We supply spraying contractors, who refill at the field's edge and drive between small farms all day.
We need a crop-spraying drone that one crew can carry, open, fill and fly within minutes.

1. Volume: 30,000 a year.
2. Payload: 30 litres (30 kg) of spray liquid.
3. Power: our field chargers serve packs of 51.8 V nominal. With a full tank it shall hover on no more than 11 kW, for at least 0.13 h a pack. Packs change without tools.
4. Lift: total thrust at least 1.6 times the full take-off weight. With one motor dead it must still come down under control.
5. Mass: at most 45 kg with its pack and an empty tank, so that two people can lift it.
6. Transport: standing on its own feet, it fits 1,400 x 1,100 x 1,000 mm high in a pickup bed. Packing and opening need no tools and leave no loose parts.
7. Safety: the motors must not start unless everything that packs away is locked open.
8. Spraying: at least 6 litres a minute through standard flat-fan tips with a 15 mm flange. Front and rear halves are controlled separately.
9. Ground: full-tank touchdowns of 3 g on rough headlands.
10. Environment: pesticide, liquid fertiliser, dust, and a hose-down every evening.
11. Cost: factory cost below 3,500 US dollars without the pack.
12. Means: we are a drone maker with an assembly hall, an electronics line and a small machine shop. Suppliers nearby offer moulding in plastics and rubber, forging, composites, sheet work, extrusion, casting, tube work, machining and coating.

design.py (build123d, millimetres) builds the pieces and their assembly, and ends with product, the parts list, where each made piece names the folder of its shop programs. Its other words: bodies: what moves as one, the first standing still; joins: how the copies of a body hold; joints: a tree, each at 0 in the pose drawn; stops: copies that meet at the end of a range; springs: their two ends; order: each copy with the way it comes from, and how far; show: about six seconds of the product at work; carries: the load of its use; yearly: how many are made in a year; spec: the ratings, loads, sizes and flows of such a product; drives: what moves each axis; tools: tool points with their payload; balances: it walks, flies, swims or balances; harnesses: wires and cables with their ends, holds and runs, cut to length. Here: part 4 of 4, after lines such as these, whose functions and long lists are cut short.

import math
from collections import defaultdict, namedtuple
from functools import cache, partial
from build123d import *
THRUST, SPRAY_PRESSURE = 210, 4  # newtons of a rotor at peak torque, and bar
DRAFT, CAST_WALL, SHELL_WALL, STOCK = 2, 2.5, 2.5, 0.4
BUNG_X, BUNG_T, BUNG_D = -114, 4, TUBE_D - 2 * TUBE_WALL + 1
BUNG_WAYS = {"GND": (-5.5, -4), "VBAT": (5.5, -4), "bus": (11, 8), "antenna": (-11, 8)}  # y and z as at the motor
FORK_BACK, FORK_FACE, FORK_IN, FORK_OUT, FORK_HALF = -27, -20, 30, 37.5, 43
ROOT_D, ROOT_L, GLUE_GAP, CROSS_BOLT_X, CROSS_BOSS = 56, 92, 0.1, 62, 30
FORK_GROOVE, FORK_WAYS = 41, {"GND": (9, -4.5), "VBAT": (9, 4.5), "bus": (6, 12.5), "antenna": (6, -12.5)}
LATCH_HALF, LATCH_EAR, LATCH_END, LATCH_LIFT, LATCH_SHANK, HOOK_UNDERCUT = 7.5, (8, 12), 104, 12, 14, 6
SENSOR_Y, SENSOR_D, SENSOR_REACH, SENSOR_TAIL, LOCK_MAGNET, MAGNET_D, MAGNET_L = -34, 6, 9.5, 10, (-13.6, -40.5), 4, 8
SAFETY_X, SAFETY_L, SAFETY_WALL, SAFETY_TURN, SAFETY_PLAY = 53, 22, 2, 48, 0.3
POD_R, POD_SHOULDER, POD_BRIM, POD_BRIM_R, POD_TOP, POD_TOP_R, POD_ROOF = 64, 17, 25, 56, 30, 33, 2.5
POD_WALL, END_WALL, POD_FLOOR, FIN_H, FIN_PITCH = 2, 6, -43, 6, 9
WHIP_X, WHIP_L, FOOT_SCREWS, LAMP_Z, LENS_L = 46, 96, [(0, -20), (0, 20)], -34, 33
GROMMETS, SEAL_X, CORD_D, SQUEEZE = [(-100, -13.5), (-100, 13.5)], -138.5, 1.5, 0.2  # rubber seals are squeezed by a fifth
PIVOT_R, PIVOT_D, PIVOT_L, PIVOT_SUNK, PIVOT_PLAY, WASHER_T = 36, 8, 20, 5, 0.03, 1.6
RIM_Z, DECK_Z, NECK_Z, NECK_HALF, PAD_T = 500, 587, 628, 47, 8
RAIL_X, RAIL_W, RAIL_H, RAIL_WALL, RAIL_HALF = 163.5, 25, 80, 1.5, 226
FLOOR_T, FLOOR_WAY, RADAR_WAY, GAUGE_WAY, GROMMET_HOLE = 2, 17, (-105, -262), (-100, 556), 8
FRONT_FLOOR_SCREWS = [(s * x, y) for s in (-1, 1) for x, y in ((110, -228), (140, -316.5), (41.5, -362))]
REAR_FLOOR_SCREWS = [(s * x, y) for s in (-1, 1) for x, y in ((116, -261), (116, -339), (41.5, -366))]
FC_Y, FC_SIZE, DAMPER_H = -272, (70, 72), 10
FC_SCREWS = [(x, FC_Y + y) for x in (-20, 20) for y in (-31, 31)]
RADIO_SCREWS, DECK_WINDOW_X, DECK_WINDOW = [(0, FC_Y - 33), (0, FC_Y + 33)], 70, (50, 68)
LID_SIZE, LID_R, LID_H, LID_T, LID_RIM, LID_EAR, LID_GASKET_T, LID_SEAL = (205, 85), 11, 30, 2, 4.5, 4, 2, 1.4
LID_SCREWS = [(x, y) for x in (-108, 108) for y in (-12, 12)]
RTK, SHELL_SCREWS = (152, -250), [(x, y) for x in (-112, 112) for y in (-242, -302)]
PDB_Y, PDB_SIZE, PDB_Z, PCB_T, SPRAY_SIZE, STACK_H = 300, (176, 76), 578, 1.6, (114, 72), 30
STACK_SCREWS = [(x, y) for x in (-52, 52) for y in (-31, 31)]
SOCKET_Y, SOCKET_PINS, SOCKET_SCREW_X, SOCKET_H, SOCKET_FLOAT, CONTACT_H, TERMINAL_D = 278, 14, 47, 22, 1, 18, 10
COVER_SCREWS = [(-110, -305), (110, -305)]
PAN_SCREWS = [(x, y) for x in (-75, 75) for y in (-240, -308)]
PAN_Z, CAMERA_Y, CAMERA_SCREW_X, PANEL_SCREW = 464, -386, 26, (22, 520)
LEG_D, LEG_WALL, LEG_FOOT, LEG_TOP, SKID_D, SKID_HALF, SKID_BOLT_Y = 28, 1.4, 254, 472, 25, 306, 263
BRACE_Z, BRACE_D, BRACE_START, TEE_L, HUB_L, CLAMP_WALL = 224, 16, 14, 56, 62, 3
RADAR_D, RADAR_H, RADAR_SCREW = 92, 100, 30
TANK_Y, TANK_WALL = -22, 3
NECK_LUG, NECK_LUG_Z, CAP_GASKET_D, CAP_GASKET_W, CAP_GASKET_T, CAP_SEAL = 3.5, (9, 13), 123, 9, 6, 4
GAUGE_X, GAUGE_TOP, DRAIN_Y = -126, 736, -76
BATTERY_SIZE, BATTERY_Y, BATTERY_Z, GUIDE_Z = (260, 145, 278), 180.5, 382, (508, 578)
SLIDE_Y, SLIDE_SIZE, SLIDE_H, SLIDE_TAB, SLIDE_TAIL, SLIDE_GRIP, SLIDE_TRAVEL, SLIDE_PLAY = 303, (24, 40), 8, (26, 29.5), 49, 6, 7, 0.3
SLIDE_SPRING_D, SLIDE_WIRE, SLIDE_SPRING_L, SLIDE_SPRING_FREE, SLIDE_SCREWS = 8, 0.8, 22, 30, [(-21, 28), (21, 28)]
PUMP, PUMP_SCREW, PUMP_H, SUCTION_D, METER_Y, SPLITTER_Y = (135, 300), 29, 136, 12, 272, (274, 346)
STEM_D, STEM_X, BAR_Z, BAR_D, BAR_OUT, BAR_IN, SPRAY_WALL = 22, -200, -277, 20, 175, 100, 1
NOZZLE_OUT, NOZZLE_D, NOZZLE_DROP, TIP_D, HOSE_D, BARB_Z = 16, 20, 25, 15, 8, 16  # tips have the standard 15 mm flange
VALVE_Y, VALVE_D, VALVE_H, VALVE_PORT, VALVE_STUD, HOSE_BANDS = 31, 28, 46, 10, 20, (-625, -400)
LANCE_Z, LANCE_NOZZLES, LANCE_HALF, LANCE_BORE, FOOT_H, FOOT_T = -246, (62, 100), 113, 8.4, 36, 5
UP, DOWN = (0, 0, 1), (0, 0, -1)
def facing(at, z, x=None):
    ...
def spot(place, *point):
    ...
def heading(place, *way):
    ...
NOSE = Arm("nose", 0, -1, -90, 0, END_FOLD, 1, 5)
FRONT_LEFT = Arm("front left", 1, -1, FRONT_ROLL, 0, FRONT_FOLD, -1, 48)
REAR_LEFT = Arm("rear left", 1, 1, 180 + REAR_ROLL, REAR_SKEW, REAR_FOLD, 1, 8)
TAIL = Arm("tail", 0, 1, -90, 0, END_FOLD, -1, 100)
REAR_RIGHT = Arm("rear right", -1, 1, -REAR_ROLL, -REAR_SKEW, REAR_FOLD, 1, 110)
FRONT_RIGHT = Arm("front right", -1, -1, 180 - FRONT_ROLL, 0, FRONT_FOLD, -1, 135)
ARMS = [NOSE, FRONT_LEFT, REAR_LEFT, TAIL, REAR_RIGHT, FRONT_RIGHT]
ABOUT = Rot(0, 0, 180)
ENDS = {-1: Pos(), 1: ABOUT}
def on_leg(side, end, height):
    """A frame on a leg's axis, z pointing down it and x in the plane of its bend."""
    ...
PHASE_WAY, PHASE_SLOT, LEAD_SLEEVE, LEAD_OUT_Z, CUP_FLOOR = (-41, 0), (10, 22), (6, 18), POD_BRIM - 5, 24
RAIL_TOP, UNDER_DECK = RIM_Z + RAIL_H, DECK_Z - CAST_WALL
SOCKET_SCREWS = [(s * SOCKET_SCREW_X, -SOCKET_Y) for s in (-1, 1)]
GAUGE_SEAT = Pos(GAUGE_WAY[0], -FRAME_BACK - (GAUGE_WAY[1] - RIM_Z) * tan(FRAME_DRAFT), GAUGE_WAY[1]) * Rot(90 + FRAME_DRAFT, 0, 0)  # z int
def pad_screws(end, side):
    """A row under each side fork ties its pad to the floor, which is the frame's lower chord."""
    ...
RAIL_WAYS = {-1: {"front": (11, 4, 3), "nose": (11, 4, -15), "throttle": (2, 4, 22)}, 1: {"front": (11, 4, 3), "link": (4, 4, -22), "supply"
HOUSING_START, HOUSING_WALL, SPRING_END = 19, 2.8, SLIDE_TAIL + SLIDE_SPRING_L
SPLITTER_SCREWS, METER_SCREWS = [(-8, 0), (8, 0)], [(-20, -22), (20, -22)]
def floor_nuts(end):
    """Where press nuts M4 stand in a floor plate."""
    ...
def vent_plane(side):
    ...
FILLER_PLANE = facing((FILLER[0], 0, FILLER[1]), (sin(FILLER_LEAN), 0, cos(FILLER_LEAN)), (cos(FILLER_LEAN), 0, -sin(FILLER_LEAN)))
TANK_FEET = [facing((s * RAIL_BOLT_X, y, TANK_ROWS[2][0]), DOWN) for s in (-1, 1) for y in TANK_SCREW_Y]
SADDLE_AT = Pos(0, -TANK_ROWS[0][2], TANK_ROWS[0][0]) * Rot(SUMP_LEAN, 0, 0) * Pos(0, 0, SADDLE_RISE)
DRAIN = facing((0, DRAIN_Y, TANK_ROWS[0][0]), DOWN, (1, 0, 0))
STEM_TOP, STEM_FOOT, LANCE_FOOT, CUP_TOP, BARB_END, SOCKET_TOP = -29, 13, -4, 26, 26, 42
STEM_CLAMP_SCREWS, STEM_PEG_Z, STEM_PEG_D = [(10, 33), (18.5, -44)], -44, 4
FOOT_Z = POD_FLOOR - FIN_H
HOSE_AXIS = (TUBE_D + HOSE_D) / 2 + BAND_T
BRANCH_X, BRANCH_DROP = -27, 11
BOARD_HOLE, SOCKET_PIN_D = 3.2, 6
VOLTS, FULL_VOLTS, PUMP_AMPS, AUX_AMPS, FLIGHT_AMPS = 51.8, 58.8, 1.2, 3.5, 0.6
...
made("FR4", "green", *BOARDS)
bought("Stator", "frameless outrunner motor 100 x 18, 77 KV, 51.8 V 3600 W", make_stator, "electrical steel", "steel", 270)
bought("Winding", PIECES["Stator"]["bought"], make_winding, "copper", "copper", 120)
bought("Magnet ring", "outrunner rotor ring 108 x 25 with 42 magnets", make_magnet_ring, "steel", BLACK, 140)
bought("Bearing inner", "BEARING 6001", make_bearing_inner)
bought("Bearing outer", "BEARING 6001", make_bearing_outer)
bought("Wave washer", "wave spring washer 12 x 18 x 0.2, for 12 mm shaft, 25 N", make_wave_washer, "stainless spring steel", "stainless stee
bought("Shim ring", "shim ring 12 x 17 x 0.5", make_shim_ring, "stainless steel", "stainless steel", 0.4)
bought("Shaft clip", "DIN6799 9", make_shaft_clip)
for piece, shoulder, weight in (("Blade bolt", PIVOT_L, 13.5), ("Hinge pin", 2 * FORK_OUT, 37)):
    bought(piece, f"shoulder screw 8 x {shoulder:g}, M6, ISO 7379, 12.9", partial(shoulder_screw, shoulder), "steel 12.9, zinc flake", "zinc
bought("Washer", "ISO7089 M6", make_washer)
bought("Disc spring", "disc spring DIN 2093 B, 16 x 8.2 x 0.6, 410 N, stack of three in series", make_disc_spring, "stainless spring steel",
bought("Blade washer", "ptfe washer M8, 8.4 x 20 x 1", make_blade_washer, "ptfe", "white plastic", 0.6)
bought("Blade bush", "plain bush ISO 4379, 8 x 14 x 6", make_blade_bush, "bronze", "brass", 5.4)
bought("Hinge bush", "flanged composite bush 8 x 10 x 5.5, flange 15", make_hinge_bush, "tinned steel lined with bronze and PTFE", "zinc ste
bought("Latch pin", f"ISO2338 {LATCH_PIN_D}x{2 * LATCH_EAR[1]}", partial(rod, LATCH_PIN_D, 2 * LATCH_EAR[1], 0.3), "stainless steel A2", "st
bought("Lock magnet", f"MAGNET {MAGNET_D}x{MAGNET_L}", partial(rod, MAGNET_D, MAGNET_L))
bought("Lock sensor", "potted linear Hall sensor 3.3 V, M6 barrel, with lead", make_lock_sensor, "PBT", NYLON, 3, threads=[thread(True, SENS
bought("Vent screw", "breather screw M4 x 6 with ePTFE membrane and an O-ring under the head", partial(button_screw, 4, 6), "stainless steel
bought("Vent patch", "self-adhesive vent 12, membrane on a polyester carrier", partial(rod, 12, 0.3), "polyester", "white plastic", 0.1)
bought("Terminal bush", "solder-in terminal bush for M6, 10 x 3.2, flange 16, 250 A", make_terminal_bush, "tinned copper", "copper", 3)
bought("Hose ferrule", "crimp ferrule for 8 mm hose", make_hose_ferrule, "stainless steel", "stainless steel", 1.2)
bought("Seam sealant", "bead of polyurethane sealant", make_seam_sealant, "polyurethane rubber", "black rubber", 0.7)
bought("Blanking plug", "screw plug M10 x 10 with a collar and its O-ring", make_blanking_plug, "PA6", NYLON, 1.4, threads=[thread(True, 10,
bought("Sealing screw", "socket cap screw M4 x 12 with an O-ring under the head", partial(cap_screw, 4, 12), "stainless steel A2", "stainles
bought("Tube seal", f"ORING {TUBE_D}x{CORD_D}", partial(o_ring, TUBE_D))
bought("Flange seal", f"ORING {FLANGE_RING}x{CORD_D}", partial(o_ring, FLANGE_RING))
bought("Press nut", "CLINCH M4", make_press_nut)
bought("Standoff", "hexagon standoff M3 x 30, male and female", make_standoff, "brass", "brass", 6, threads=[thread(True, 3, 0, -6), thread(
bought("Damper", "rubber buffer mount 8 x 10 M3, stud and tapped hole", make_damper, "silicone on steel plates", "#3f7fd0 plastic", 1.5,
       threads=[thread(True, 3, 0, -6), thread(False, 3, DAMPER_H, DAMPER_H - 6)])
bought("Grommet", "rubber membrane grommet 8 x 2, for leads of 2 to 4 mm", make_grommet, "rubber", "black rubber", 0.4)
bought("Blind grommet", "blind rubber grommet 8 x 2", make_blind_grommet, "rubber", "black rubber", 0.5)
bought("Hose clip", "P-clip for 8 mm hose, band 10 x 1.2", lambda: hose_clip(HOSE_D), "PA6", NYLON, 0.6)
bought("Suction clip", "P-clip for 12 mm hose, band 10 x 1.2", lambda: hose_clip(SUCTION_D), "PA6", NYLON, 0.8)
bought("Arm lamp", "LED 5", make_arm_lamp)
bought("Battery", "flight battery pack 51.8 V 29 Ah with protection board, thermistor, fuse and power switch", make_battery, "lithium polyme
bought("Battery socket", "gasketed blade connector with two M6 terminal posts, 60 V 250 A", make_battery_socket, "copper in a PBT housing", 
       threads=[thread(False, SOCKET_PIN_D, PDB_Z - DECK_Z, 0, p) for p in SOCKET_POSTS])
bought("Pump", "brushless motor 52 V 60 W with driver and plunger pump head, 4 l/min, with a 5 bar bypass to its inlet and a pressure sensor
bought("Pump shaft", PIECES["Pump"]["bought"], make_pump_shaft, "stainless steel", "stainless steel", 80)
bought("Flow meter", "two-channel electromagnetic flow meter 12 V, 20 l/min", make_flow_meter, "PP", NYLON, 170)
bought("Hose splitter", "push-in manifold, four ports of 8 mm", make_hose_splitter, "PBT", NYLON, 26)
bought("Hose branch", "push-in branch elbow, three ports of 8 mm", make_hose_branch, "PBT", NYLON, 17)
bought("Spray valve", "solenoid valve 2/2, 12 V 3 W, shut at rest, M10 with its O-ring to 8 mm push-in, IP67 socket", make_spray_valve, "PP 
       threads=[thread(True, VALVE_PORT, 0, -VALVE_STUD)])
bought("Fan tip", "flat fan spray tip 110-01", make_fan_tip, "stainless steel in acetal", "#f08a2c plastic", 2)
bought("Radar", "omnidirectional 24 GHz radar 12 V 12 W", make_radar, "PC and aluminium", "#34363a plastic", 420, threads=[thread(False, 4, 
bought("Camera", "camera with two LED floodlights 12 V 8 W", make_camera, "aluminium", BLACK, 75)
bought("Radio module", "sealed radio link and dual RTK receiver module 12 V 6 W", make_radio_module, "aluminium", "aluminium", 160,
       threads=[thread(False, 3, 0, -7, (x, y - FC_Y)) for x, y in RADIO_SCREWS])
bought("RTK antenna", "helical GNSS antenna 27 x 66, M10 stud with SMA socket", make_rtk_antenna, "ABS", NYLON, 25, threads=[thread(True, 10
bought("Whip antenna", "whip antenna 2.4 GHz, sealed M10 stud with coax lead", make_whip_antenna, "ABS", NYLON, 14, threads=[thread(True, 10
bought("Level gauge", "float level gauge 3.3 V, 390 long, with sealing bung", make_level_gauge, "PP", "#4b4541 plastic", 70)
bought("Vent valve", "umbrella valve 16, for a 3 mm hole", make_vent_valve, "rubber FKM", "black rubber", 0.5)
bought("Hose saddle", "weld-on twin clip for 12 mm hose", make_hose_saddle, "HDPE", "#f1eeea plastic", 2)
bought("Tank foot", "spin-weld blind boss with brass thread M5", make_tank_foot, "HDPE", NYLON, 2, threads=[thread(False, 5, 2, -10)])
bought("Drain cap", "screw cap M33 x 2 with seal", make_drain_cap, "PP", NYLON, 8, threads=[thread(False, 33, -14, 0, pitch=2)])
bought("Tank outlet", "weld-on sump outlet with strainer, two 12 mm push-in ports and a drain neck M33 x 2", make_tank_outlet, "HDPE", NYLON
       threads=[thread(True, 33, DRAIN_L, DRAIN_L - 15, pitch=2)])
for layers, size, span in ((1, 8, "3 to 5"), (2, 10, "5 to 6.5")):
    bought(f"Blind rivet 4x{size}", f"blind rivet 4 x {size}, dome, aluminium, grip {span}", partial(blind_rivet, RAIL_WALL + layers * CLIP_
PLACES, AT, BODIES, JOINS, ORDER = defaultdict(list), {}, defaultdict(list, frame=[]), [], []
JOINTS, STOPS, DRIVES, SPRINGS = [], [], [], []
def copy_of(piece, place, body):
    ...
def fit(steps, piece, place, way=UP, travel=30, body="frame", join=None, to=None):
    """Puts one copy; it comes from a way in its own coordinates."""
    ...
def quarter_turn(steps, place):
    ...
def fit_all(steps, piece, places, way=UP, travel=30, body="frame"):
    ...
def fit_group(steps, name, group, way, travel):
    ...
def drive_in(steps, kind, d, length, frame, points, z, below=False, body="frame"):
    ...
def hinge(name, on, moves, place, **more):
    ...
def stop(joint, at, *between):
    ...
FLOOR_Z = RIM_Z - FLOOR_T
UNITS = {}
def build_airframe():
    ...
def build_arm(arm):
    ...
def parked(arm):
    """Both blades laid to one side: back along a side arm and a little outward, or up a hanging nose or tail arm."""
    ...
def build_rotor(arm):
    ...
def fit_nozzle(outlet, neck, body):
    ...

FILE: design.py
def build_spray_bar(arm):
    steps, body, stem_at = [], arm.name + " arm", arm.motor * Pos(STEM_X, 0, 0)
    bar_at = stem_at * Pos(0, 0, BAR_Z)
    tee_at = bar_at * (ABOUT if arm.side * arm.end > 0 else Pos())  # the valve faces the aircraft's middle
    arm.tee = fit(steps, "Spray tee", tee_at, body=body)
    bar = fit(steps, "Spray bar", bar_at * Rot(0, 90, 0), UP, BAR_IN + 30, body, "glue", arm.tee)
    arm.stem = fit(steps, "Spray stem", stem_at, UP, 35, body, "glue", arm.tee)
    outlets = [bar_at * Pos(BAR_OUT + NOZZLE_OUT, 0, 0), bar_at * ABOUT * Pos(BAR_IN + NOZZLE_OUT, 0, 0)]
    arm.nozzles = [fit(steps, "Nozzle body", place, (1, 0, 0), 25, body, "glue", bar) for place in outlets]
    barbs = [(arm.tee, (0, VALVE_Y, 0), s) for s in (-1, 1)] + [(nozzle, (0, 0, BARB_Z), -1) for nozzle in arm.nozzles]
    for fitting, root, s in barbs:
        fit(steps, "Hose ferrule", AT[fitting] * facing(root, (s, 0, 0)).location, UP, 18, body, "crimp", fitting)
    arm.valves = [fit(steps, "Spray valve", tee_at * Pos(0, VALVE_Y, CUP_TOP), body=body)]
    clamp_at = stem_at * Rot(90, 0, 0)
    first = fit(ORDER, "Stem clamp", clamp_at, UP, 40, body, "clamp", arm.tube)
    fit_group(ORDER, arm.name + " bar", steps, heading(clamp_at, *DOWN), 40)
    second = fit(ORDER, "Stem clamp", clamp_at * Rot(0, 180, 0), UP, 40, body, "clamp", arm.tube)
    for half in (first, second):
        JOINS.append([half, arm.stem, "clamp"])
        drive_in(ORDER, "Tapping", 3.5, 13, AT[half], STEM_CLAMP_SCREWS, CLAMP_WALL + 1.5, body=body)
    for place, neck in zip(outlets, arm.nozzles):
        fit_nozzle(place, neck, body)


def build_lance(arm):
    body, foot_at, manifold_at = arm.name + " arm", arm.motor * Pos(0, 0, FOOT_Z), arm.motor * Pos(0, 0, LANCE_Z) * Rot(0, 0, 90)
    foot = fit(ORDER, "Lance foot", foot_at, DOWN, body=body)
    drive_in(ORDER, "Button", 4, 10, foot_at, FOOT_SCREWS, -FOOT_T, True, body)
    arm.branch = fit(ORDER, "Hose branch", foot_at * Pos(BRANCH_X, 0, -BRANCH_DROP), DOWN, body=body)
    drive_in(ORDER, "Tapping", 3.5, 25, AT[arm.branch], [(0, 0)], -BRANCH_H, True, body)
    arm.stem = fit(ORDER, "Lance stem", arm.motor, DOWN, 45, body, "glue", foot)
    manifold = fit(ORDER, "Lance manifold", manifold_at, DOWN, 55, body, "glue", arm.stem)
    arm.valves = [fit(ORDER, "Spray valve", manifold_at * Pos(s * VALVE_Y, 0, CUP_TOP) * Rot(0, 0, 90 - 60 * s), body=body) for s in (-1, 1)]
    for s in (-1, 1):
        fit(ORDER, "Manifold plug", manifold_at * Pos(s * LANCE_HALF, 0, 0) * Rot(0, s * 90, 0), UP, 12, body, "glue", manifold)
        for x in LANCE_NOZZLES:
            fit_nozzle(manifold_at * Pos(s * x, 0, 0), manifold, body)


def build_electronics():
    fit(ORDER, "Battery socket", Pos(0, SOCKET_Y, DECK_Z))
    drive_in(ORDER, "Button", 4, 10, ABOUT, SOCKET_SCREWS, DECK_Z + 4)
    fit(ORDER, "Tail cover", ABOUT)
    drive_in(ORDER, "Button", 4, 10, ABOUT, COVER_SCREWS, DECK_Z + SHELL_WALL)
    stack = Pos(0, PDB_Y, PDB_Z) * Rot(0, 180, 0)
    steps, posts = [], [(x, SOCKET_Y - PDB_Y) for x, _ in SOCKET_POSTS]
    board = fit(steps, "Distribution board", stack)
    JOINS.extend([bush, board, "solder"] for bush in fit_all(steps, "Terminal bush", [stack * Pos(x, y, 0) for x, y in posts]))
    fit_group(ORDER, "distribution board", steps, DOWN, 90)
    fit_all(ORDER, "Washer", [stack * Pos(x, y, 2 * PCB_T) for x, y in posts])
    drive_in(ORDER, "Button", SOCKET_PIN_D, 12, stack, posts, 2 * PCB_T + WASHER_T)
    fit_all(ORDER, "Standoff", [stack * Pos(x, y, PCB_T) for x, y in STACK_SCREWS])
    fit(ORDER, "Spray board", stack * Pos(0, 0, PCB_T + STACK_H), UP, 60)
    drive_in(ORDER, "Cap", 3, 6, stack, STACK_SCREWS, 2 * PCB_T + STACK_H)
    fit(ORDER, "Radio module", Pos(0, FC_Y, DECK_Z - 7), DOWN, 90)
    drive_in(ORDER, "Cap", 3, 12, Pos(), RADIO_SCREWS, DECK_Z)
    UNITS["RTK", 1], UNITS["RTK", -1] = fit_all(ORDER, "RTK antenna", [Pos(s * RTK[0], RTK[1], DECK_Z) for s in (1, -1)])
    fit_all(ORDER, "Damper", [Pos(x, y, DECK_Z) for x, y in FC_SCREWS])
    fit(ORDER, "Flight controller", Pos(0, FC_Y, DECK_Z + DAMPER_H))
    drive_in(ORDER, "Cap", 3, 6, Pos(), FC_SCREWS, DECK_Z + DAMPER_H + PCB_T)
    UNITS["gauge grommet"] = fit(ORDER, "Grommet", GAUGE_SEAT * Pos(0, 0, (CAST_WALL - POD_WALL) / 2), DOWN, 10, join="snap", to="Front frame-1")


def from_below_the_end(end, drop, lean=0):
    """The last piece slides in ahead of the legs, then rises into place."""
    ORDER[-1] = {"put": ORDER[-1]["put"], "path": [[0, end * lean, -drop], [0, end * 270, 0], [0, 0, -450]]}

def build_floor(end):
    steps, at = [], ENDS[end] * Pos(0, 0, FLOOR_Z)
    plate = fit(steps, "Rear floor" if end > 0 else "Front floor", at)
    JOINS.extend([name, plate, "press"] for name in fit_all(steps, "Press nut", [at * Pos(x, y, FLOOR_T) for x, y in floor_nuts(end)]))
    if end < 0:
        UNITS["radar grommet"] = fit(steps, "Grommet", at * Pos(*RADAR_WAY), DOWN, 10, join="snap", to=plate)
    hung = [("Camera", (0, CAMERA_Y), [(-CAMERA_SCREW_X, 0), (CAMERA_SCREW_X, 0)], CAMERA_H), ("Hose splitter", (0, -SPLITTER_Y[end > 0]), SPLITTER_SCREWS, SPLITTER_H)]
    if end > 0:
        hung += [("Flow meter", (0, -METER_Y), METER_SCREWS, 4)] + [("Pump", (s * PUMP[0], -PUMP[1]), [(-PUMP_SCREW, 0), (PUMP_SCREW, 0)], 4) for s in (-1, 1)]
    for piece, point, screws, grip in hung:
        if piece != "Hose splitter":
            fit(steps, "Flange seal", at * Pos(*point, -FLANGE_GROOVE / 2), DOWN)
        unit = UNITS[piece, end] = fit(steps, piece, at * Pos(*point), DOWN)
        if piece == "Pump":
            name = "left pump" if point[0] < 0 else "right pump"
            UNITS[name], shaft = unit, copy_of("Pump shaft", AT[unit], name)
            steps[-1]["put"].append(shaft)
            hinge(name, "frame", name, AT[unit] * Pos(0, 0, -60))
            DRIVES.append({"joint": name, "by": [unit, shaft], "rated": 0.16, "peak": 0.3, "speed": 18000})
        drive_in(steps, "Button", 4, grip + 4, AT[unit], screws, -grip, below=True)
    fit_group(ORDER, plate[:-2].lower(), steps, DOWN, 30)
    from_below_the_end(end, 30, 12)
    for screws in (REAR_FLOOR_SCREWS if end > 0 else FRONT_FLOOR_SCREWS, pad_screws(end, -1), pad_screws(end, 1)):
        drive_in(ORDER, "Button", 4, 10, at, screws, 0, below=True)


def build_covers():
    steps, deck = [], Pos(0, FC_Y, DECK_Z)
    fit(ORDER, "Lid gasket", deck, UP, 60, join="glue", to="Front frame-1")
    lid = fit(ORDER, "Controller lid", deck, UP, 60)
    fit(ORDER, "Vent patch", deck * Pos(0, 0, LID_H), join="glue", to=lid)
    drive_in(ORDER, "Cap", 3, 10, deck, LID_SCREWS, LID_EAR)
    fit(ORDER, "Belly pan", Pos())
    from_below_the_end(-1, 60)
    drive_in(ORDER, "Button", 4, 8, Pos(), PAN_SCREWS, FLOOR_Z - SHELL_WALL, below=True)
    shell = fit(steps, "Nose shell", Pos())
    for side in (1, -1):
        fit(steps, "Vent grille", vent_plane(side).location, join="glue", to=shell)
    fit_group(ORDER, "shell", steps, UP, 180)
    drive_in(ORDER, "Button", 4, 10, Pos(), SHELL_SCREWS, DECK_Z + SHELL_WALL)


TANK_AT = Pos(0, TANK_Y, 0)


def build_tank():
    steps, cap_steps, cap_at = [], [], TANK_AT * FILLER_PLANE.offset(CAP_SEAL).location
    tank = fit(steps, "Tank", TANK_AT)
    for piece, planes in (("Tank foot", TANK_FEET), ("Tank outlet", [DRAIN])):
        for plane in planes:
            fit(steps, piece, TANK_AT * plane.location, UP, 15, join="weld", to=tank)
    fit(steps, "Hose saddle", TANK_AT * SADDLE_AT * ABOUT, (0, 1, 0), 15, join="weld", to=tank)
    fit(steps, "Drain cap", TANK_AT * DRAIN.offset(DRAIN_L).location)
    fit(steps, "Level gauge", TANK_AT * Pos(GAUGE_X, 0, GAUGE_TOP), UP, 410, join="snap", to=tank)
    fit(steps, "Cap gasket", TANK_AT * FILLER_PLANE.offset((CAP_SEAL - CAP_GASKET_T) / 2).location)
    cap = fit(cap_steps, "Filler cap", cap_at, join="snap", to=tank)  # a bayonet with detents
    fit(cap_steps, "Vent valve", cap_at, DOWN, 25, join="snap", to=cap)
    fit_group(steps, "filler cap", cap_steps, heading(cap_at, *UP), 30)
    quarter_turn(steps, cap_at)
    fit_group(ORDER, "tank", steps, UP, 450)
    drive_in(ORDER, "Cap", 5, 12, TANK_AT, [(p.origin.X, p.origin.Y) for p in TANK_FEET], RAIL_TOP - RAIL_WALL, below=True)


def put_in_battery():
    lift, at, axis = 340, Pos(0, SLIDE_Y, NECK_Z), SLIDE_SPRING_D / 2
    catch = fit(ORDER, "Battery catch", at, body="battery catch")
    spring = fit(ORDER, "Catch spring", at * Pos(0, SPRING_END, axis) * Rot(90, 0, 0), (0, 1, 0))
    housing = fit(ORDER, "Catch housing", at)
    drive_in(ORDER, "Button", 4, 10, at, SLIDE_SCREWS, HOUSING_WALL)
    JOINTS.append({"name": "battery catch", "type": "slide", "on": "frame", "moves": "battery catch", "at": spot(at, 0, SLIDE_TAB[0], axis), "axis": (0, 1, 0), "range": [0, SLIDE_TRAVEL]})
    SPRINGS.append({"copy": spring, "from": ["frame", spot(at, 0, SPRING_END, axis)], "to": ["battery catch", spot(at, 0, SLIDE_TAIL, axis)]})
    for travel in (0, SLIDE_TRAVEL):
        stop("battery catch", travel, catch, housing)
    battery = fit(ORDER, "Battery", Pos(0, BATTERY_Y, 0), UP, lift, "battery")
    ORDER[-1]["aside"] = {catch: [0, SLIDE_TRAVEL, 0]}
    JOINTS.append({"name": "battery lift", "type": "slide", "on": "frame", "moves": "battery", "at": [0, BATTERY_Y, RAIL_TOP], "axis": UP, "range": [0, lift], "comes_out": True,
                   "holds_by": [catch, battery], "after": {"battery catch": SLIDE_TRAVEL}})
    stop("battery lift", 0, "Battery-1", "Battery guide-1")


build_airframe()
for each in ARMS:
    build_arm(each)
    (build_spray_bar if each.side else build_lance)(each)
build_electronics()
build_floor(1)
build_floor(-1)
build_tank()
build_covers()
for each in ARMS:
    build_rotor(each)
put_in_battery()


# ---------------------------------------------------------------- wiring and hoses
# VBAT  51.8 V (58.8 charged), 210 A with a full tank: battery (fuse, switch and cut-off inside) > socket > two bolted posts >
#       distribution board > six XT90 feeds of 35 A, 70 A peak
# FLIGHT_12V  0.6 A: a 1 A fuse and a converter of its own on the distribution board > left rail > flight controller and radio
# VAUX  3.5 A: 10 A fuse on the distribution board > spray board > a 3 A fuse for each pump, and a 2 A fuse for three converters of 1 A:
#       RADAR_12V; REAR_12V for flow meter and rear camera; +12V for the front camera and, through a diode, as the flight controller's second supply
# Each motor, its valves and its lamp hang on the speed controller beneath it, which makes its own 12 V and finds the rotor's angle from
# the phases' currents and voltages. It has a throttle line of its own, and follows the motor CAN bus (250 kbit/s) if that line fails.
# Radar, cameras and spray board share a second bus, AUX. The motors start only with all six latches home; the battery's switch cuts every drive.

# Free lengths between the ends and ties of each harness
CUT = {
    "auxiliary": [54], "link": [105, 110, 445, 125, 76], "flight supply": [130, 445, 90, 100], "throttles": [100, 90, 445, 128, 64], "radio": [90], "left RTK": [135],
    "right RTK": [135], "left pump": [130], "right pump": [130], "flow meter": [85], "rear camera": [110], "front camera": [88, 145], "radar": [135, 262, 188, 146, 90],
    "level gauge": [110, 330], "left suction hose": [165, 255, 171, 218], "left pressure hose": [162], "right suction hose": [165, 255, 171, 218],
    "right pressure hose": [181], "rear feed hose": [125], "front feed hose": [268, 171, 305], "nose rail": [125, 446, 135], "nose feed": [125, 38, 389, 95, 38, 389, 95],
    "nose bus": [190, 389, 115], "nose lock": [150], "nose phases": [120], "nose lamp": [125], "nose valve 1": [240, 60], "nose valve 2": [240, 60],
    "nose hose": [350, 375], "nose valve 1 hose": [84], "nose valve 2 hose": [84], "front left rail": [100, 445, 110], "front left feed": [225, 38, 708, 95, 38, 708, 95],
    "front left bus": [175, 708, 115], "front left lock": [150], "front left phases": [120], "front left lamp": [125], "front left valve 1": [225, 75],
    "front left antenna": [170, 708, 200], "front left hose": [385, 225, 312], "front left outer hose": [145], "front left inner hose": [76],
    "rear left feed": [105, 38, 708, 95, 38, 708, 95], "rear left bus": [175, 708, 115], "rear left lock": [140], "rear left phases": [120], "rear left lamp": [125],
    "rear left valve 1": [225, 75], "rear left hose": [400, 225, 312], "rear left outer hose": [145], "rear left inner hose": [76],
    "tail feed": [38, 389, 95, 38, 389, 95], "tail bus": [135, 389, 115], "tail lock": [140], "tail phases": [120], "tail lamp": [125], "tail valve 1": [240, 60],
    "tail valve 2": [240, 60], "tail hose": [295, 375], "tail valve 1 hose": [84], "tail valve 2 hose": [84], "rear right feed": [105, 38, 708, 95, 38, 708, 95],
    "rear right bus": [175, 708, 115], "rear right lock": [140], "rear right phases": [120], "rear right lamp": [125], "rear right valve 1": [225, 75],
    "rear right hose": [400, 225, 312], "rear right outer hose": [145], "rear right inner hose": [76], "front right rail": [100, 445, 110],
    "front right feed": [225, 38, 708, 95, 38, 708, 95], "front right bus": [185, 708, 115], "front right lock": [150], "front right phases": [120],
    "front right lamp": [125], "front right valve 1": [225, 75], "front right antenna": [170, 708, 200], "front right hose": [385, 225, 312],
    "front right outer hose": [145], "front right inner hose": [76],
}

HARNESSES = []
SIGNALS = ("CAN", "AUX", "THROTTLE", "LOCK", "VIDEO", "PUMP", "TACHO", "PRESSURE", "FLOW", "TX", "RX", "LEVEL", "EMPTY")
COLOURS = {"GND": "black", "SENSOR_3V3": "orange", "CANH": "yellow", "CANL": "green", "AUXH": "blue", "AUXL": "grey", "VALVE1": "blue", "VALVE2": "blue", "U": "black", "V": "grey", "W": "brown"}


def lead_along(place, *points):
    return [spot(place, *point) for point in points]


def on_side(side, *points):
    return [Vector(side * x, y, z) for x, y, z in points]


def plug(board, reference, **more):
    return {"board": board, "ref": reference, **more}


def port(copy, by, at, out, row=None, **more):
    return {"on": copy, "by": by, "at": spot(AT[copy], *at), "out": heading(AT[copy], *out), **({"row": heading(AT[copy], *row)} if row else {}), **more}


def tie(copy, place, at, along):
    return {"tie": copy, "at": spot(place, *at), "along": heading(place, *along)}


def grip(copy, at, along):
    return {"by": copy, "at": spot(AT[copy], *at), "along": heading(AT[copy], *along)}


def run(lengths, holds, start, way, finish, cover=None):
    """Over points and holds; it takes its free lengths in turn, and adds its holds to the harness's."""
    via = [start, next(lengths, 0)]
    for station in way:
        if isinstance(station, dict):
            holds[f"hold {len(holds) + 1}"] = station
            via += [f"hold {len(holds)}", next(lengths, 0)]
        else:
            via.append(station)
    return {"via": via + [finish], **({"cover": cover} if cover else {})}


def harness(name, after, first, way, last, cover=None, **content):
    holds = {}
    HARNESSES.append({"name": name, "after": after, "ends": {"a": first, "b": last}, "holds": holds, "runs": [run(iter(CUT.get(name, ())), holds, "a", way, "b", cover)], **content})


def pins_of(socket, amps):
    """Number, net, colour and current of each pin of a board's socket."""
    nets = SOCKETS[socket["board"].rsplit("-")[0]][socket["ref"]][3][1:]
    return [(pin, net, *((COLOURS.get(net, "white"), 0.02) if net.startswith(SIGNALS) else (COLOURS.get(net, "red"), amps))) for pin, net in enumerate(nets, 1)]


def loom(name, after, first, way, last, size, amps, cover=None):
    """A wire from each pin of the board's socket at the first end to the same pin at the other."""
    harness(name, after, first, way, last, cover, wires=[[net, f"a.{pin}", f"b.{pin}", f"{size} {colour}", load] for pin, net, colour, load in pins_of(first, amps)])


def coax(name, after, first, way, last):
    harness(name, after, first, way, last, cables=[{"kind": "coax RG316", "d": 2.5, "from": "a", "to": "b"}])


def hose(name, first, way, last, d=HOSE_D):
    harness(name + " hose", "@tank", first, way, last, cables=[{"kind": f"yellow PU hose {d}x{d - 3}", "d": d, "colour": "yellow", "from": "a", "to": "b"}])


FLIGHT, POWER, SPRAY, RADIO = "Flight controller-1", "Distribution board-1", "Spray board-1", "Radio module-1"
FEED_SOCKET = {FRONT_LEFT: "J2", REAR_LEFT: "J3", TAIL: "J4", FRONT_RIGHT: "J5", NOSE: "J6", REAR_RIGHT: "J7"}
# board, socket of the bus and socket of the lock sensor
ARM_SOCKETS = {FRONT_LEFT: (FLIGHT, "J2", "J10"), NOSE: (FLIGHT, "J3", "J12"), FRONT_RIGHT: (FLIGHT, "J7", "J11"),
               REAR_LEFT: (SPRAY, "J5", "J11"), REAR_RIGHT: (SPRAY, "J6", "J12"), TAIL: (SPRAY, "J7", "J13")}
FEED_WIRE, SIDE_COUPLING, NOSE_COUPLING = "AWG10 silicone", (68, -231, 520), (88, -313, 516)


def coupling(arm, half, **more):
    """A front arm's feed parts from its rail's at a pair of plugs in the front frame; half is 1 for the rail's, -1 for the arm's."""
    side = arm.side or -1
    return {"on": "Front frame-1", "by": "XT90", "at": on_side(side, SIDE_COUPLING if arm.side else NOSE_COUPLING)[0], "out": (side * half, 0, 0), "row": UP, **more}


def taped(frame, at, along=(1, 0, 0)):
    return {"by": "tape", "on": frame + " frame-1", "at": at, "along": along}


def under_deck(side, d, y):
    return taped("Front", (side * 126, y, UNDER_DECK - d / 2 - 0.3))


def through_rail(side, lead, *between):
    """From the rear bung to the front one."""
    rear, front = (grip(UNITS["bung", side, end], (*RAIL_WAYS[side][lead][1:], BUNG_T / 2), UP) for end in (1, -1))
    return [rear, *on_side(side, *between), front]


def through_arm(arm, lead):
    """From the fork's bung past the cross bolt to the tube's bung; the slack for folding lies in waves along the tube."""
    (y, z), (v, w) = FORK_WAYS[lead], BUNG_WAYS[lead]
    waves = [spot(arm.motor, x, v, w / 2 + 12 * (-1) ** k) for k, x in enumerate(range(BUNG_X - 75, ROOT_L - arm.length, -80))]
    return [grip(arm.fork_bung, (y, z, BUNG_T / 2), UP), spot(arm.root, CROSS_BOLT_X, y + 4, z), *waves[::-1], grip(arm.bung, (v, w, BUNG_T / 2), UP)]


def feed_arm(arm, after):
    """Its two wires part ahead of the fork, as each has a hole of its own in the bungs."""
    name, side, first = arm.name + " feed", arm.side or -1, plug(POWER, FEED_SOCKET[arm], after=POWER)
    if arm is NOSE:
        along_rail = [*on_side(side, (140, 294, 558), (162, 262, 534)), *through_rail(side, "nose", (RAIL_X + 4, 0, 528)), *on_side(side, (163, -262, 516), (140, -300, 514))]
        way = on_side(side, (32, -310, 528))
    elif arm.end < 0:
        along_rail = [*on_side(side, (152, 264, 558)), *through_rail(side, "front"), *on_side(side, (158, -250, 532), (115, -243, 520))]
        way = on_side(side, (25, -240, 520), (28, -270, 522), (90, -272, 538))
    else:
        way = on_side(side, (110, 316, 562)) if arm.side else []
    if arm.end < 0:
        loom(arm.name + " rail", POWER, first, along_rail, coupling(arm, 1, mates=name + ".a", fitted_in_place=True), FEED_WIRE, MOTOR_AMPS, "braid")
        first = coupling(arm, -1, mates=arm.name + " rail.b", after=POWER)
    lengths, ends = iter(CUT.get(name, ())), {"a": first, "GND": plug(arm.board, "J7"), "VBAT": plug(arm.board, "J1")}
    holds, runs = {}, []
    if arm is not TAIL:
        holds["parting"] = {"at": spot(arm.hinge, FORK_BACK - 35, FORK_WAYS["GND"][0], 0), "along": heading(arm.hinge, 1, 0, 0)}
        runs.append(run(lengths, holds, "a", way, "parting", "braid"))
    for net in FEED[1:]:
        runs.append(run(lengths, holds, "a" if arm is TAIL else "parting", [*through_arm(arm, net), spot(arm.motor, -62, *BUNG_WAYS[net])], net))
    wires = [[net, f"a.{pin}", f"{net}.1", f"{FEED_WIRE} {colour}", amps] for pin, net, colour, amps in pins_of(plug(POWER, FEED_SOCKET[arm]), MOTOR_AMPS)]
    HARNESSES.append({"name": name, "after": after, "ends": ends, "holds": holds, "runs": runs, "wires": wires})


def wire_arm(arm):
    at, side, open_case, (board, bus_socket, lock_socket) = arm.motor, arm.side, f"@{arm.name} controller", ARM_SOCKETS[arm]
    if arm is TAIL:
        bus, lock = on_side(1, (-26, 336, 518), (-22, 358, 522), (-16, 358, 562)), on_side(1, (-36, 340, 528), (-32, 350, 560), (-10, 352, 610))
    elif arm is NOSE:
        bus, lock = on_side(1, (64, -289, 594), (64, -296, 566), (26, -325, 568)), on_side(-1, (54, -302, 596), (54, -303, 576), (30, -325, 580), (6, -350, 612))
    elif arm.end < 0:
        bus, lock = on_side(side, (64, -272, 596), (88, -276, 572), (135, -280, 558)), on_side(side, (60, -281, 596), (85, -292, 570), (135, -302, 545))
    else:
        bus, lock = on_side(side, (62, 310, 516), (125, 288, 525)), on_side(side, (60, 322, 524), (130, 316, 530))
    feed_arm(arm, open_case)
    first = plug(board, bus_socket, after=board, keyed="length")
    cores = [[net if net == there else f"{net}>{there}", str(pin), str(pin), colour, amps] for (pin, net, colour, amps), there in zip(pins_of(first, 0.05), BUS()[1:])]
    harness(arm.name + " bus", open_case, first, bus + through_arm(arm, "bus") + lead_along(at, (-62, 12, 6), (-36, 26, -6)), plug(arm.board, "J3", fitted_in_place=True),
            cables=[{"kind": "4x0.08 twisted-pair cable", "d": 3, "from": "a", "to": "b", "cores": cores}])
    loom(arm.name + " lock", board, plug(board, lock_socket, keyed="length"), lock, port(arm.sensor, "lead", (0, 0, -SENSOR_TAIL), DOWN), "AWG28 PTFE", 0.01, "twisted")
    loom(arm.name + " phases", open_case, plug(arm.board, "J2"), lead_along(at, (10, 0, -4), (-25, 0, -4)),
         port(arm.winding, "lead", (*PHASE_WAY, LEAD_OUT_Z), DOWN, (0, 1, 0), pitch=5.5), FEED_WIRE, PHASE_AMPS)
    loom(arm.name + " lamp", arm.board, plug(arm.board, "J4"), lead_along(at, (-40, -26, -14), (-65, -3, -30), (-110, 0, -34)),
         port(arm.lamp, "solder", (0, 0, -4), DOWN, (1, 0, 0), pitch=2.5), "AWG28 PTFE", 0.02, "twisted")
    for valve in arm.valves:
        outlet = spot(at.inverse() * AT[valve], *VALVE_LEAD)
        s = math.copysign(1, outlet.Y)
        x, y = GROMMETS[s > 0]
        inside = lead_along(at, (-50, s * 16, -17), (-70, s * 6, -30), (-86, s * 5, -31), (x + 2, y, -32), (x, y, POD_FLOOR), (x, y, POD_FLOOR - 8))
        stem_x, tie_z = (STEM_X, -110) if side else (0, -98)
        outside = lead_along(at, (-150, y, -66)) if side else lead_along(at, (-60, s * 36, -62), (-12, s * 30, -66))
        loom(f"{arm.name} valve {arm.valves.index(valve) + 1}", arm.board, plug(arm.board, "J6" if s > 0 else "J5", fitted_in_place=True, keyed="length"),
             [*inside, *outside, {**tie(arm.stem, at, (stem_x, s * (STEM_D / 2 + 2), tie_z), DOWN), "after": valve}], port(valve, "M8 3", VALVE_LEAD, UP, after=valve),
             "AWG26 PTFE", 0.25, "sleeve")
    if side and arm.end < 0:
        way = on_side(side, (90, -294, 552), (145, -280, 538)) + through_arm(arm, "antenna") + lead_along(at, (-60, -12, 6), (0, -20, 10), (42, -8, -5))
        coax(arm.name + " antenna", open_case, port(RADIO, "SMA", (side * 24, -22, -22), (side, 0, 0), after=RADIO, keyed="length", fitted_in_place=True), way, port(arm.whip, "lead", (0, 0, 10), UP))


def wire_body():
    loom("auxiliary", SPRAY, plug(POWER, "J8"), on_side(1, (24, 368, 558)), plug(SPRAY, "J1"), "AWG18 silicone", AUX_AMPS)
    way = [*on_side(1, (66, -250, 597), (92, -264, 579)), under_deck(1, 4.4, -268), *on_side(1, (150, -264, 562), (164, -250, 522)), *through_rail(1, "link")[::-1],
           *on_side(1, (152, 268, 515), (116, 272, 515)), taped("Rear", (85, 260, 515)), *on_side(1, (48, 266, 514))]
    loom("link", FLIGHT, plug(FLIGHT, "J1"), way, plug(SPRAY, "J2", fitted_in_place=True), "AWG24 PTFE", 1, "twisted")
    way = [*on_side(1, (130, 295, 574), (162, 255, 566)), *through_rail(1, "supply"), *on_side(1, (166, -266, 572)), under_deck(1, 2, -276), *on_side(1, (90, -270, 581), (62, -262, 598))]
    loom("flight supply", FLIGHT, plug(POWER, "J9"), way, plug(FLIGHT, "J9", fitted_in_place=True), "AWG24 PTFE", FLIGHT_AMPS, "twisted")
    way = [*on_side(-1, (62, -253, 598), (90, -264, 581)), under_deck(-1, 2, -272), *on_side(-1, (166, -264, 572)), *through_rail(-1, "throttle")[::-1],
           *on_side(-1, (156, 256, 545), (116, 271, 526)), taped("Rear", (-85, 259.3, 522)), *on_side(-1, (52, 264, 522))]
    loom("throttles", FLIGHT, plug(FLIGHT, "J13", keyed="length"), way, plug(SPRAY, "J10", fitted_in_place=True, keyed="length"), "AWG28 PTFE", 0.05, "twisted")
    loom("radio", FLIGHT, plug(FLIGHT, "J8"), on_side(-1, (56, -290, 592), (56, -274, 566)), port(RADIO, "JST GH 6", (-24, 3, -25), (-1, 0, 0), (0, 1, 0)), "AWG28 PTFE", 0.5, "twisted")
    potted = lambda unit: port(UNITS[unit], "lead", (0, 0, 0), UP)
    for side, name, reference in ((1, "left", "J3"), (-1, "right", "J4")):
        coax(name + " RTK", UNITS["RTK", side], port(RADIO, "SMA", (side * 24, 28, -22), (side, 0, 0), keyed="length"), on_side(side, (100, -243, 548), (138, -246, 546)),
             port(UNITS["RTK", side], "SMA", (0, 0, -11), DOWN))
        loom(name + " pump", SPRAY, plug(SPRAY, reference), on_side(side, (65, 292, 520), (115, 300, 535)), potted(name + " pump"), "AWG22 silicone", PUMP_AMPS, "twisted")
    loom("flow meter", SPRAY, plug(SPRAY, "J9", keyed="length"), on_side(1, (-18, 285, 520)), potted(("Flow meter", 1)), "AWG28 PTFE", 0.1, "twisted")
    loom("rear camera", SPRAY, plug(SPRAY, "J8"), on_side(1, (-4, 345, 520), (0, 372, 528)), potted(("Camera", 1)), "AWG28 PTFE", 0.67, "twisted")
    way = [*on_side(1, (54, -300, 594), (54, -306, 565)), taped("Front", (54, -317.3, 535), DOWN), *on_side(1, (40, -312, 512), (20, -340, 520), (0, -376, 528))]
    loom("front camera", FLIGHT, plug(FLIGHT, "J4"), way, potted(("Camera", -1)), "AWG28 PTFE", 0.67, "twisted")
    brace, leg = UNITS["brace", -1, -1], UNITS["leg", -1, -1]
    outward = heading(AT[brace], *UP)
    way = [*on_side(-1, (66, -263, 596), (95, -262, 550)), grip(UNITS["radar grommet"], (0, 0, -1), UP), *on_side(-1, (120, -225, 476), (160, -205, 450)),
           tie(leg, on_leg(-1, -1, 360), (-LEG_D / 2 - 3, 0, 0), UP), spot(on_leg(-1, -1, 280), -24, 0, 0), tie(brace, AT[brace], (BRACE_D / 2 + 3, 0, 270), DOWN),
           spot(AT[brace], 9, 9, 200), tie(brace, AT[brace], (0, BRACE_D / 2 + 3, 130), DOWN)]
    loom("radar", "@front floor", plug(FLIGHT, "J6", fitted_in_place=True), way, port("Radar-1", "lead", outward * RADAR_D / 2 + Vector(0, 0, RADAR_PLUG_Z), outward), "AWG24 PTFE", 1, "sleeve")
    way = [*on_side(-1, (58, -244, 599), (78, -250, 584), (97, -248, 562)), grip(UNITS["gauge grommet"], (0, 0, -1), UP),
           *on_side(-1, (104, -180, 560), (118, -153, 595), (126, -152, 650), (126, -142, 706), (126, -85, 740))]
    loom("level gauge", "@tank", plug(FLIGHT, "J5", fitted_in_place=True, keyed="length"), way, port("Level gauge-1", "lead", GAUGE_LEAD, (0, -1, 0)), "AWG26 PTFE", 0.02, "sleeve")


def splitter_port(end, side, outer):
    x, y, z = SPLITTER_PORT
    return port(UNITS["Hose splitter", end], "fitting", (-end * side * x, -y if outer else y, z), (-end * side, 0, 0))


def meter_port(side, channel):
    return port(UNITS["Flow meter", 1], "fitting", (-side * METER_PORT_X, 0, METER_PORT_Z[channel]), (-side, 0, 0))


def plumb_body():
    """The left pump feeds the rear three arms, the right pump the front three, each through its channel of the meter."""
    for channel, (side, name) in enumerate(((1, "left"), (-1, "right"))):
        pump = UNITS[name + " pump"]
        clips = [grip(f"Suction clip-{2 * channel + k}", clip_eye(SUCTION_D), (0, 1, 0)) for k in (1, 2)]
        saddle = grip("Hose saddle-1", (*SADDLE_EYES[side > 0], 0), UP)
        way = [*on_side(side, (7, -156, 330)), saddle, *on_side(side, (55, -148, 477), (142, -136, 484)), *clips, *on_side(side, (155, 165, 476), (149, 222, 464), (140, 260, 440))]
        hose(name + " suction", port("Tank outlet-1", "fitting", (side * OUTLET_PORT[0], *OUTLET_PORT[1:]), (0, 1, 0)), way, port(pump, "fitting", PUMP_IN, UP), SUCTION_D)
        hose(name + " pressure", port(pump, "fitting", PUMP_OUT, UP), on_side(side, (120, 330, 438 + 12 * channel), (78, 292, 454 + 28 * channel)), meter_port(side, channel))
    hose("rear feed", meter_port(-1, 0), on_side(-1, (70, 305, 462)), splitter_port(1, -1, False))
    clips = [grip(f"Hose clip-{k}", clip_eye(HOSE_D), (0, -1, 0)) for k in (2, 1)]
    way = [*on_side(1, (115, 266, 484), (156, 228, 480), (171, 165, 480)), *clips, *on_side(1, (165, -125, 482), (116, -168, 484), (100, -252, 488))]
    hose("front feed", meter_port(1, 1), way, splitter_port(-1, 1, False))


def plumb_arm(arm):
    at, side, end, bands = arm.motor, arm.side, arm.end, [grip(band, (HOSE_AXIS, 0, 0), UP) for band in arm.bands]
    inlets = [port(valve, "fitting", VALVE_IN, UP) for valve in arm.valves]
    if side:
        way = [*on_side(side, (150, 335, 486) if end > 0 else (125, -290, 484)), *lead_along(at, (-arm.length - 15, 0, -56), (CROSS_BOLT_X - arm.length, 0, -46)),
               *bands, *lead_along(at, (STEM_X - 95, -side * end * 12, -46), (STEM_X - 25, -side * end * 26, -100))]
        hose(arm.name, splitter_port(end, side, side != end), way, inlets[0])
        for name, s, nozzle in zip(("outer", "inner"), (-side * end, side * end), arm.nozzles):
            hose(f"{arm.name} {name}", port(arm.tee, "fitting", (s * BARB_END, VALVE_Y, 0), (s, 0, 0)), [], port(nozzle, "fitting", (-BARB_END, 0, BARB_Z), (-1, 0, 0)))
        return
    way = on_side(1, (60, 378, 500), (62, 402, 545)) if end > 0 else on_side(-1, (54, -310, 489), (58, -360, 515), (50, -400, 565))
    way += [*lead_along(at, (10 - arm.length, -46, -2), (CROSS_BOLT_X - arm.length, -38, -13)), *bands, *lead_along(at, (-160, -60, 22), (-70, -95, -20))]
    hose(arm.name, splitter_port(end, end, True), way, port(arm.branch, "fitting", BRANCH_IN, (0, -1, 0)))
    for k, (s, inlet) in enumerate(zip((-1, 1), inlets), 1):
        hose(f"{arm.name} valve {k}", port(arm.branch, "fitting", (0, s * BRANCH_OUT[1], BRANCH_OUT[2]), DOWN), [], inlet)


wire_body()
plumb_body()
for each in ARMS:
    wire_arm(each)
    plumb_arm(each)


def copies(piece):
    shape = SHAPES[piece]()
    return [place * shape for place in PLACES[piece]]


def running(turns, pumping):
    """Neighbouring rotors turn against each other."""
    return {**{arm.name + " rotor": arm.hand * 360 * turns for arm in ARMS}, "left pump": 360 * pumping, "right pump": 360 * pumping}


def parking(turns):
    return {joint: angle + running(turns, 0).get(joint, 0) for arm in ARMS for joint, angle in parked(arm).items()}


def flow(bar, bore, inlet, outlet):
    return {"of": "water", "bar": bar, "in": inlet, "out": outlet, "bore": bore}


def folding(*arms):
    return {arm.name + " fold": arm.fold for arm in arms}


if __name__ == "__main__":
    assembly = Compound(children=[
        *copies("Front frame"),  # Front frame
        *copies("Rear frame"),  # Rear frame
        *copies("Hinge fork"),  # Hinge fork
        *copies("Latch"),  # Latch
        *copies("Motor mount"),  # Motor mount
        *copies("Controller case"),  # Controller case
        *copies("Motor base"),  # Motor base
        *copies("Motor bell"),  # Motor bell
        *copies("Leg socket A"),  # Leg socket A
        *copies("Leg socket B"),  # Leg socket B
        *copies("Arm root"),  # Arm root
        *copies("Rear left root"),  # Rear left root
        *copies("Rear right root"),  # Rear right root
        *copies("Rotor disc"),  # Rotor disc
        *copies("Blade clamp"),  # Blade clamp
        *copies("Short tube"),  # Short tube
        *copies("Front left tube"),  # Front left tube
        *copies("Front right tube"),  # Front right tube
        *copies("Rear left tube"),  # Rear left tube
        *copies("Rear right tube"),  # Rear right tube
        *copies("Left rail"),  # Left rail
        *copies("Right rail"),  # Right rail
        *copies("Brace"),  # Brace
        *copies("Spray stem"),  # Spray stem
        *copies("Lance stem"),  # Lance stem
        *copies("Spray bar"),  # Spray bar
        *copies("Leg"),  # Leg
        *copies("Skid"),  # Skid
        *copies("Bearing spacer"),  # Bearing spacer
        *copies("Crush sleeve"),  # Crush sleeve
        *copies("Front floor"),  # Front floor
        *copies("Rear floor"),  # Rear floor
        *copies("Motor shaft"),  # Motor shaft
        *copies("Catch sleeve"),  # Catch sleeve
        *copies("Latch spring"),  # Latch spring
        *copies("Blade CCW"),  # Blade CCW
        *copies("Blade CW"),  # Blade CW
        *copies("Brace tee A"),  # Brace tee A
        *copies("Brace tee B"),  # Brace tee B
        *copies("Brace hub"),  # Brace hub
        *copies("Battery guide"),  # Battery guide
        *copies("Stem clamp"),  # Stem clamp
        *copies("Spray tee"),  # Spray tee
        *copies("Lance foot"),  # Lance foot
        *copies("Nozzle body"),  # Nozzle body
        *copies("Lance manifold"),  # Lance manifold
        *copies("Manifold plug"),  # Manifold plug
        *copies("Nozzle cap"),  # Nozzle cap
        *copies("Filler cap"),  # Filler cap
        *copies("Tank"),  # Tank
        *copies("Lower claw"),  # Lower claw
        *copies("Upper claw"),  # Upper claw
        *copies("Hose band"),  # Hose band
        *copies("Tube bung"),  # Tube bung

        *copies("Rail bung"),  # Rail bung
        *copies("Front tube bung"),  # Front tube bung
        *copies("Fork bung"),  # Fork bung
        *copies("Front fork bung"),  # Front fork bung
        *copies("Left rail bung"),  # Left rail bung
        *copies("Safety ring"),  # Safety ring
        *copies("Battery catch"),  # Battery catch
        *copies("Catch housing"),  # Catch housing
        *copies("Catch spring"),  # Catch spring
        *copies("Lid gasket"),  # Lid gasket
        *copies("Lead seal"),  # Lead seal
        *copies("Tank strip"),  # Tank strip
        *copies("Skid collar"),  # Skid collar
        *copies("Nose shell"),  # Nose shell
        *copies("End panel"),  # End panel
        *copies("Tail cover"),  # Tail cover
        *copies("Belly pan"),  # Belly pan
        *copies("Vent grille"),  # Vent grille
        *copies("Controller lid"),  # Controller lid
        *copies("Lamp lens"),  # Lamp lens
        *copies("Thermal pad"),  # Thermal pad
        *copies("Case gasket"),  # Case gasket
        *copies("Tip gasket"),  # Tip gasket
        *copies("Cap gasket"),  # Cap gasket
        *copies("Speed controller"),  # Speed controller
        *copies("Flight controller"),  # Flight controller
        *copies("Distribution board"),  # Distribution board
        *copies("Spray board"),  # Spray board
        *copies("Stator"),  # Stator
        *copies("Winding"),  # Winding
        *copies("Magnet ring"),  # Magnet ring
        *copies("Bearing inner"),  # Bearing inner
        *copies("Bearing outer"),  # Bearing outer
        *copies("Wave washer"),  # Wave washer
        *copies("Shim ring"),  # Shim ring
        *copies("Shaft clip"),  # Shaft clip
        *copies("Blade bolt"),  # Blade bolt
        *copies("Hinge pin"),  # Hinge pin
        *copies("Washer"),  # Washer
        *copies("Disc spring"),  # Disc spring
        *copies("Blade washer"),  # Blade washer
        *copies("Hinge bush"),  # Hinge bush
        *copies("Latch pin"),  # Latch pin
        *copies("Blade bush"),  # Blade bush
        *copies("Lock magnet"),  # Lock magnet
        *copies("Lock sensor"),  # Lock sensor
        *copies("Vent screw"),  # Vent screw
        *copies("Vent patch"),  # Vent patch
        *copies("Terminal bush"),  # Terminal bush
        *copies("Hose ferrule"),  # Hose ferrule
        *copies("Seam sealant"),  # Seam sealant
        *copies("Flange seal"),  # Flange seal
        *copies("Blanking plug"),  # Blanking plug
        *copies("Sealing screw"),  # Sealing screw
        *copies("Tube seal"),  # Tube seal
        *copies("Press nut"),  # Press nut
        *copies("Standoff"),  # Standoff
        *copies("Damper"),  # Damper
        *copies("Grommet"),  # Grommet
        *copies("Blind grommet"),  # Blind grommet
        *copies("Hose clip"),  # Hose clip
        *copies("Suction clip"),  # Suction clip
        *copies("Arm lamp"),  # Arm lamp
        *copies("Battery"),  # Battery
        *copies("Battery socket"),  # Battery socket
        *copies("Pump"),  # Pump
        *copies("Pump shaft"),  # Pump shaft
        *copies("Flow meter"),  # Flow meter
        *copies("Hose splitter"),  # Hose splitter
        *copies("Hose branch"),  # Hose branch
        *copies("Spray valve"),  # Spray valve
        *copies("Fan tip"),  # Fan tip
        *copies("Radar"),  # Radar
        *copies("Camera"),  # Camera
        *copies("Radio module"),  # Radio module
        *copies("RTK antenna"),  # RTK antenna
        *copies("Whip antenna"),  # Whip antenna
        *copies("Level gauge"),  # Level gauge
        *copies("Vent valve"),  # Vent valve
        *copies("Hose saddle"),  # Hose saddle
        *copies("Tank foot"),  # Tank foot
        *copies("Drain cap"),  # Drain cap
        *copies("Tank outlet"),  # Tank outlet
        *copies("Blind rivet 4x8"),  # Blind rivet 4x8
        *copies("Blind rivet 4x10"),  # Blind rivet 4x10
        *copies("Button screw M4x35"),  # Button screw M4x35
        *copies("Lock nut M4"),  # Lock nut M4
        *copies("Button screw M4x40"),  # Button screw M4x40
        *copies("Cap screw M5x100"),  # Cap screw M5x100
        *copies("Button screw M4x16"),  # Button screw M4x16
        *copies("Tapping screw 3.5x13"),  # Tapping screw 3.5x13
        *copies("Cap screw M6x14"),  # Cap screw M6x14
        *copies("Button screw M4x10"),  # Button screw M4x10
        *copies("Cap screw M5x70"),  # Cap screw M5x70
        *copies("Lock nut M5"),  # Lock nut M5
        *copies("Cap screw M3x6"),  # Cap screw M3x6
        *copies("Cap screw M4x10"),  # Cap screw M4x10
        *copies("Cap screw M4x16"),  # Cap screw M4x16
        *copies("Cap screw M6x85"),  # Cap screw M6x85
        *copies("Lock nut M6"),  # Lock nut M6
        *copies("Tapping screw 3.5x25"),  # Tapping screw 3.5x25
        *copies("Button screw M6x12"),  # Button screw M6x12
        *copies("Cap screw M3x12"),  # Cap screw M3x12
        *copies("Cap screw M3x10"),  # Cap screw M3x10
        *copies("Button screw M4x30"),  # Button screw M4x30
        *copies("Button screw M4x20"),  # Button screw M4x20
        *copies("Button screw M4x8"),  # Button screw M4x8
        *copies("Cap screw M5x12"),  # Cap screw M5x12
    ])

product = {
    "name": "Six-rotor crop spraying drone",
    "yearly": 30000,
    "pieces": PIECES,
    "bodies": dict(BODIES),
    "joins": JOINS,
    "joints": sorted(JOINTS, key=lambda joint: joint["on"] != "frame"),
    "stops": STOPS,
    "springs": SPRINGS,
    "drives": DRIVES,
    "tools": [{"on": "Tank-1", "at": [0, TANK_Y, 530], "payload_kg": 30}],  # the middle of the liquid
    "balances": True,
    "carries": [{"on": ["Tank-1"], "newtons": 295}],
    "harnesses": HARNESSES,
    "order": ORDER,
    "show": [{"light": True, "seconds": 0.2}, {"move": running(5, 8), "seconds": 3.4, "steady": True}, {"move": parking(6), "seconds": 1},
             {"move": {arm.name + " safety": SAFETY_TURN for arm in ARMS}, "seconds": 0.2}, {"move": {arm.name + " latch": LATCH_LIFT for arm in ARMS}, "seconds": 0.2},
             {"move": folding(REAR_LEFT, REAR_RIGHT), "seconds": 1}, {"move": folding(FRONT_LEFT, FRONT_RIGHT, NOSE, TAIL), "seconds": 1.2},
             {"move": {arm.name + " latch": 0 for arm in ARMS}, "seconds": 0.2}],
    "spec": {"grams": 41000,
             "size": [None, None, 790], "volts": VOLTS, "watts": 11000, "run_hours": 0.13,
             "loads": [{"on": arm.mount, "newtons": THRUST, "way": heading(arm.motor, *UP), "at": spot(arm.motor, 0, 0, POD_TOP)} for arm in (NOSE, FRONT_LEFT, REAR_LEFT)],
             "flows": [flow(0, 8, spot(TANK_AT * FILLER_PLANE.location, 0, 0, -10), spot(AT["Tank outlet-1"] * Pos(0, -2, 0), *OUTLET_PORT)),
                       flow(SPRAY_PRESSURE, 2.5, spot(AT[FRONT_LEFT.valves[0]], 0, 0, VALVE_H), spot(AT[FRONT_LEFT.tee], BARB_END - 2, VALVE_Y, 0))]},
}
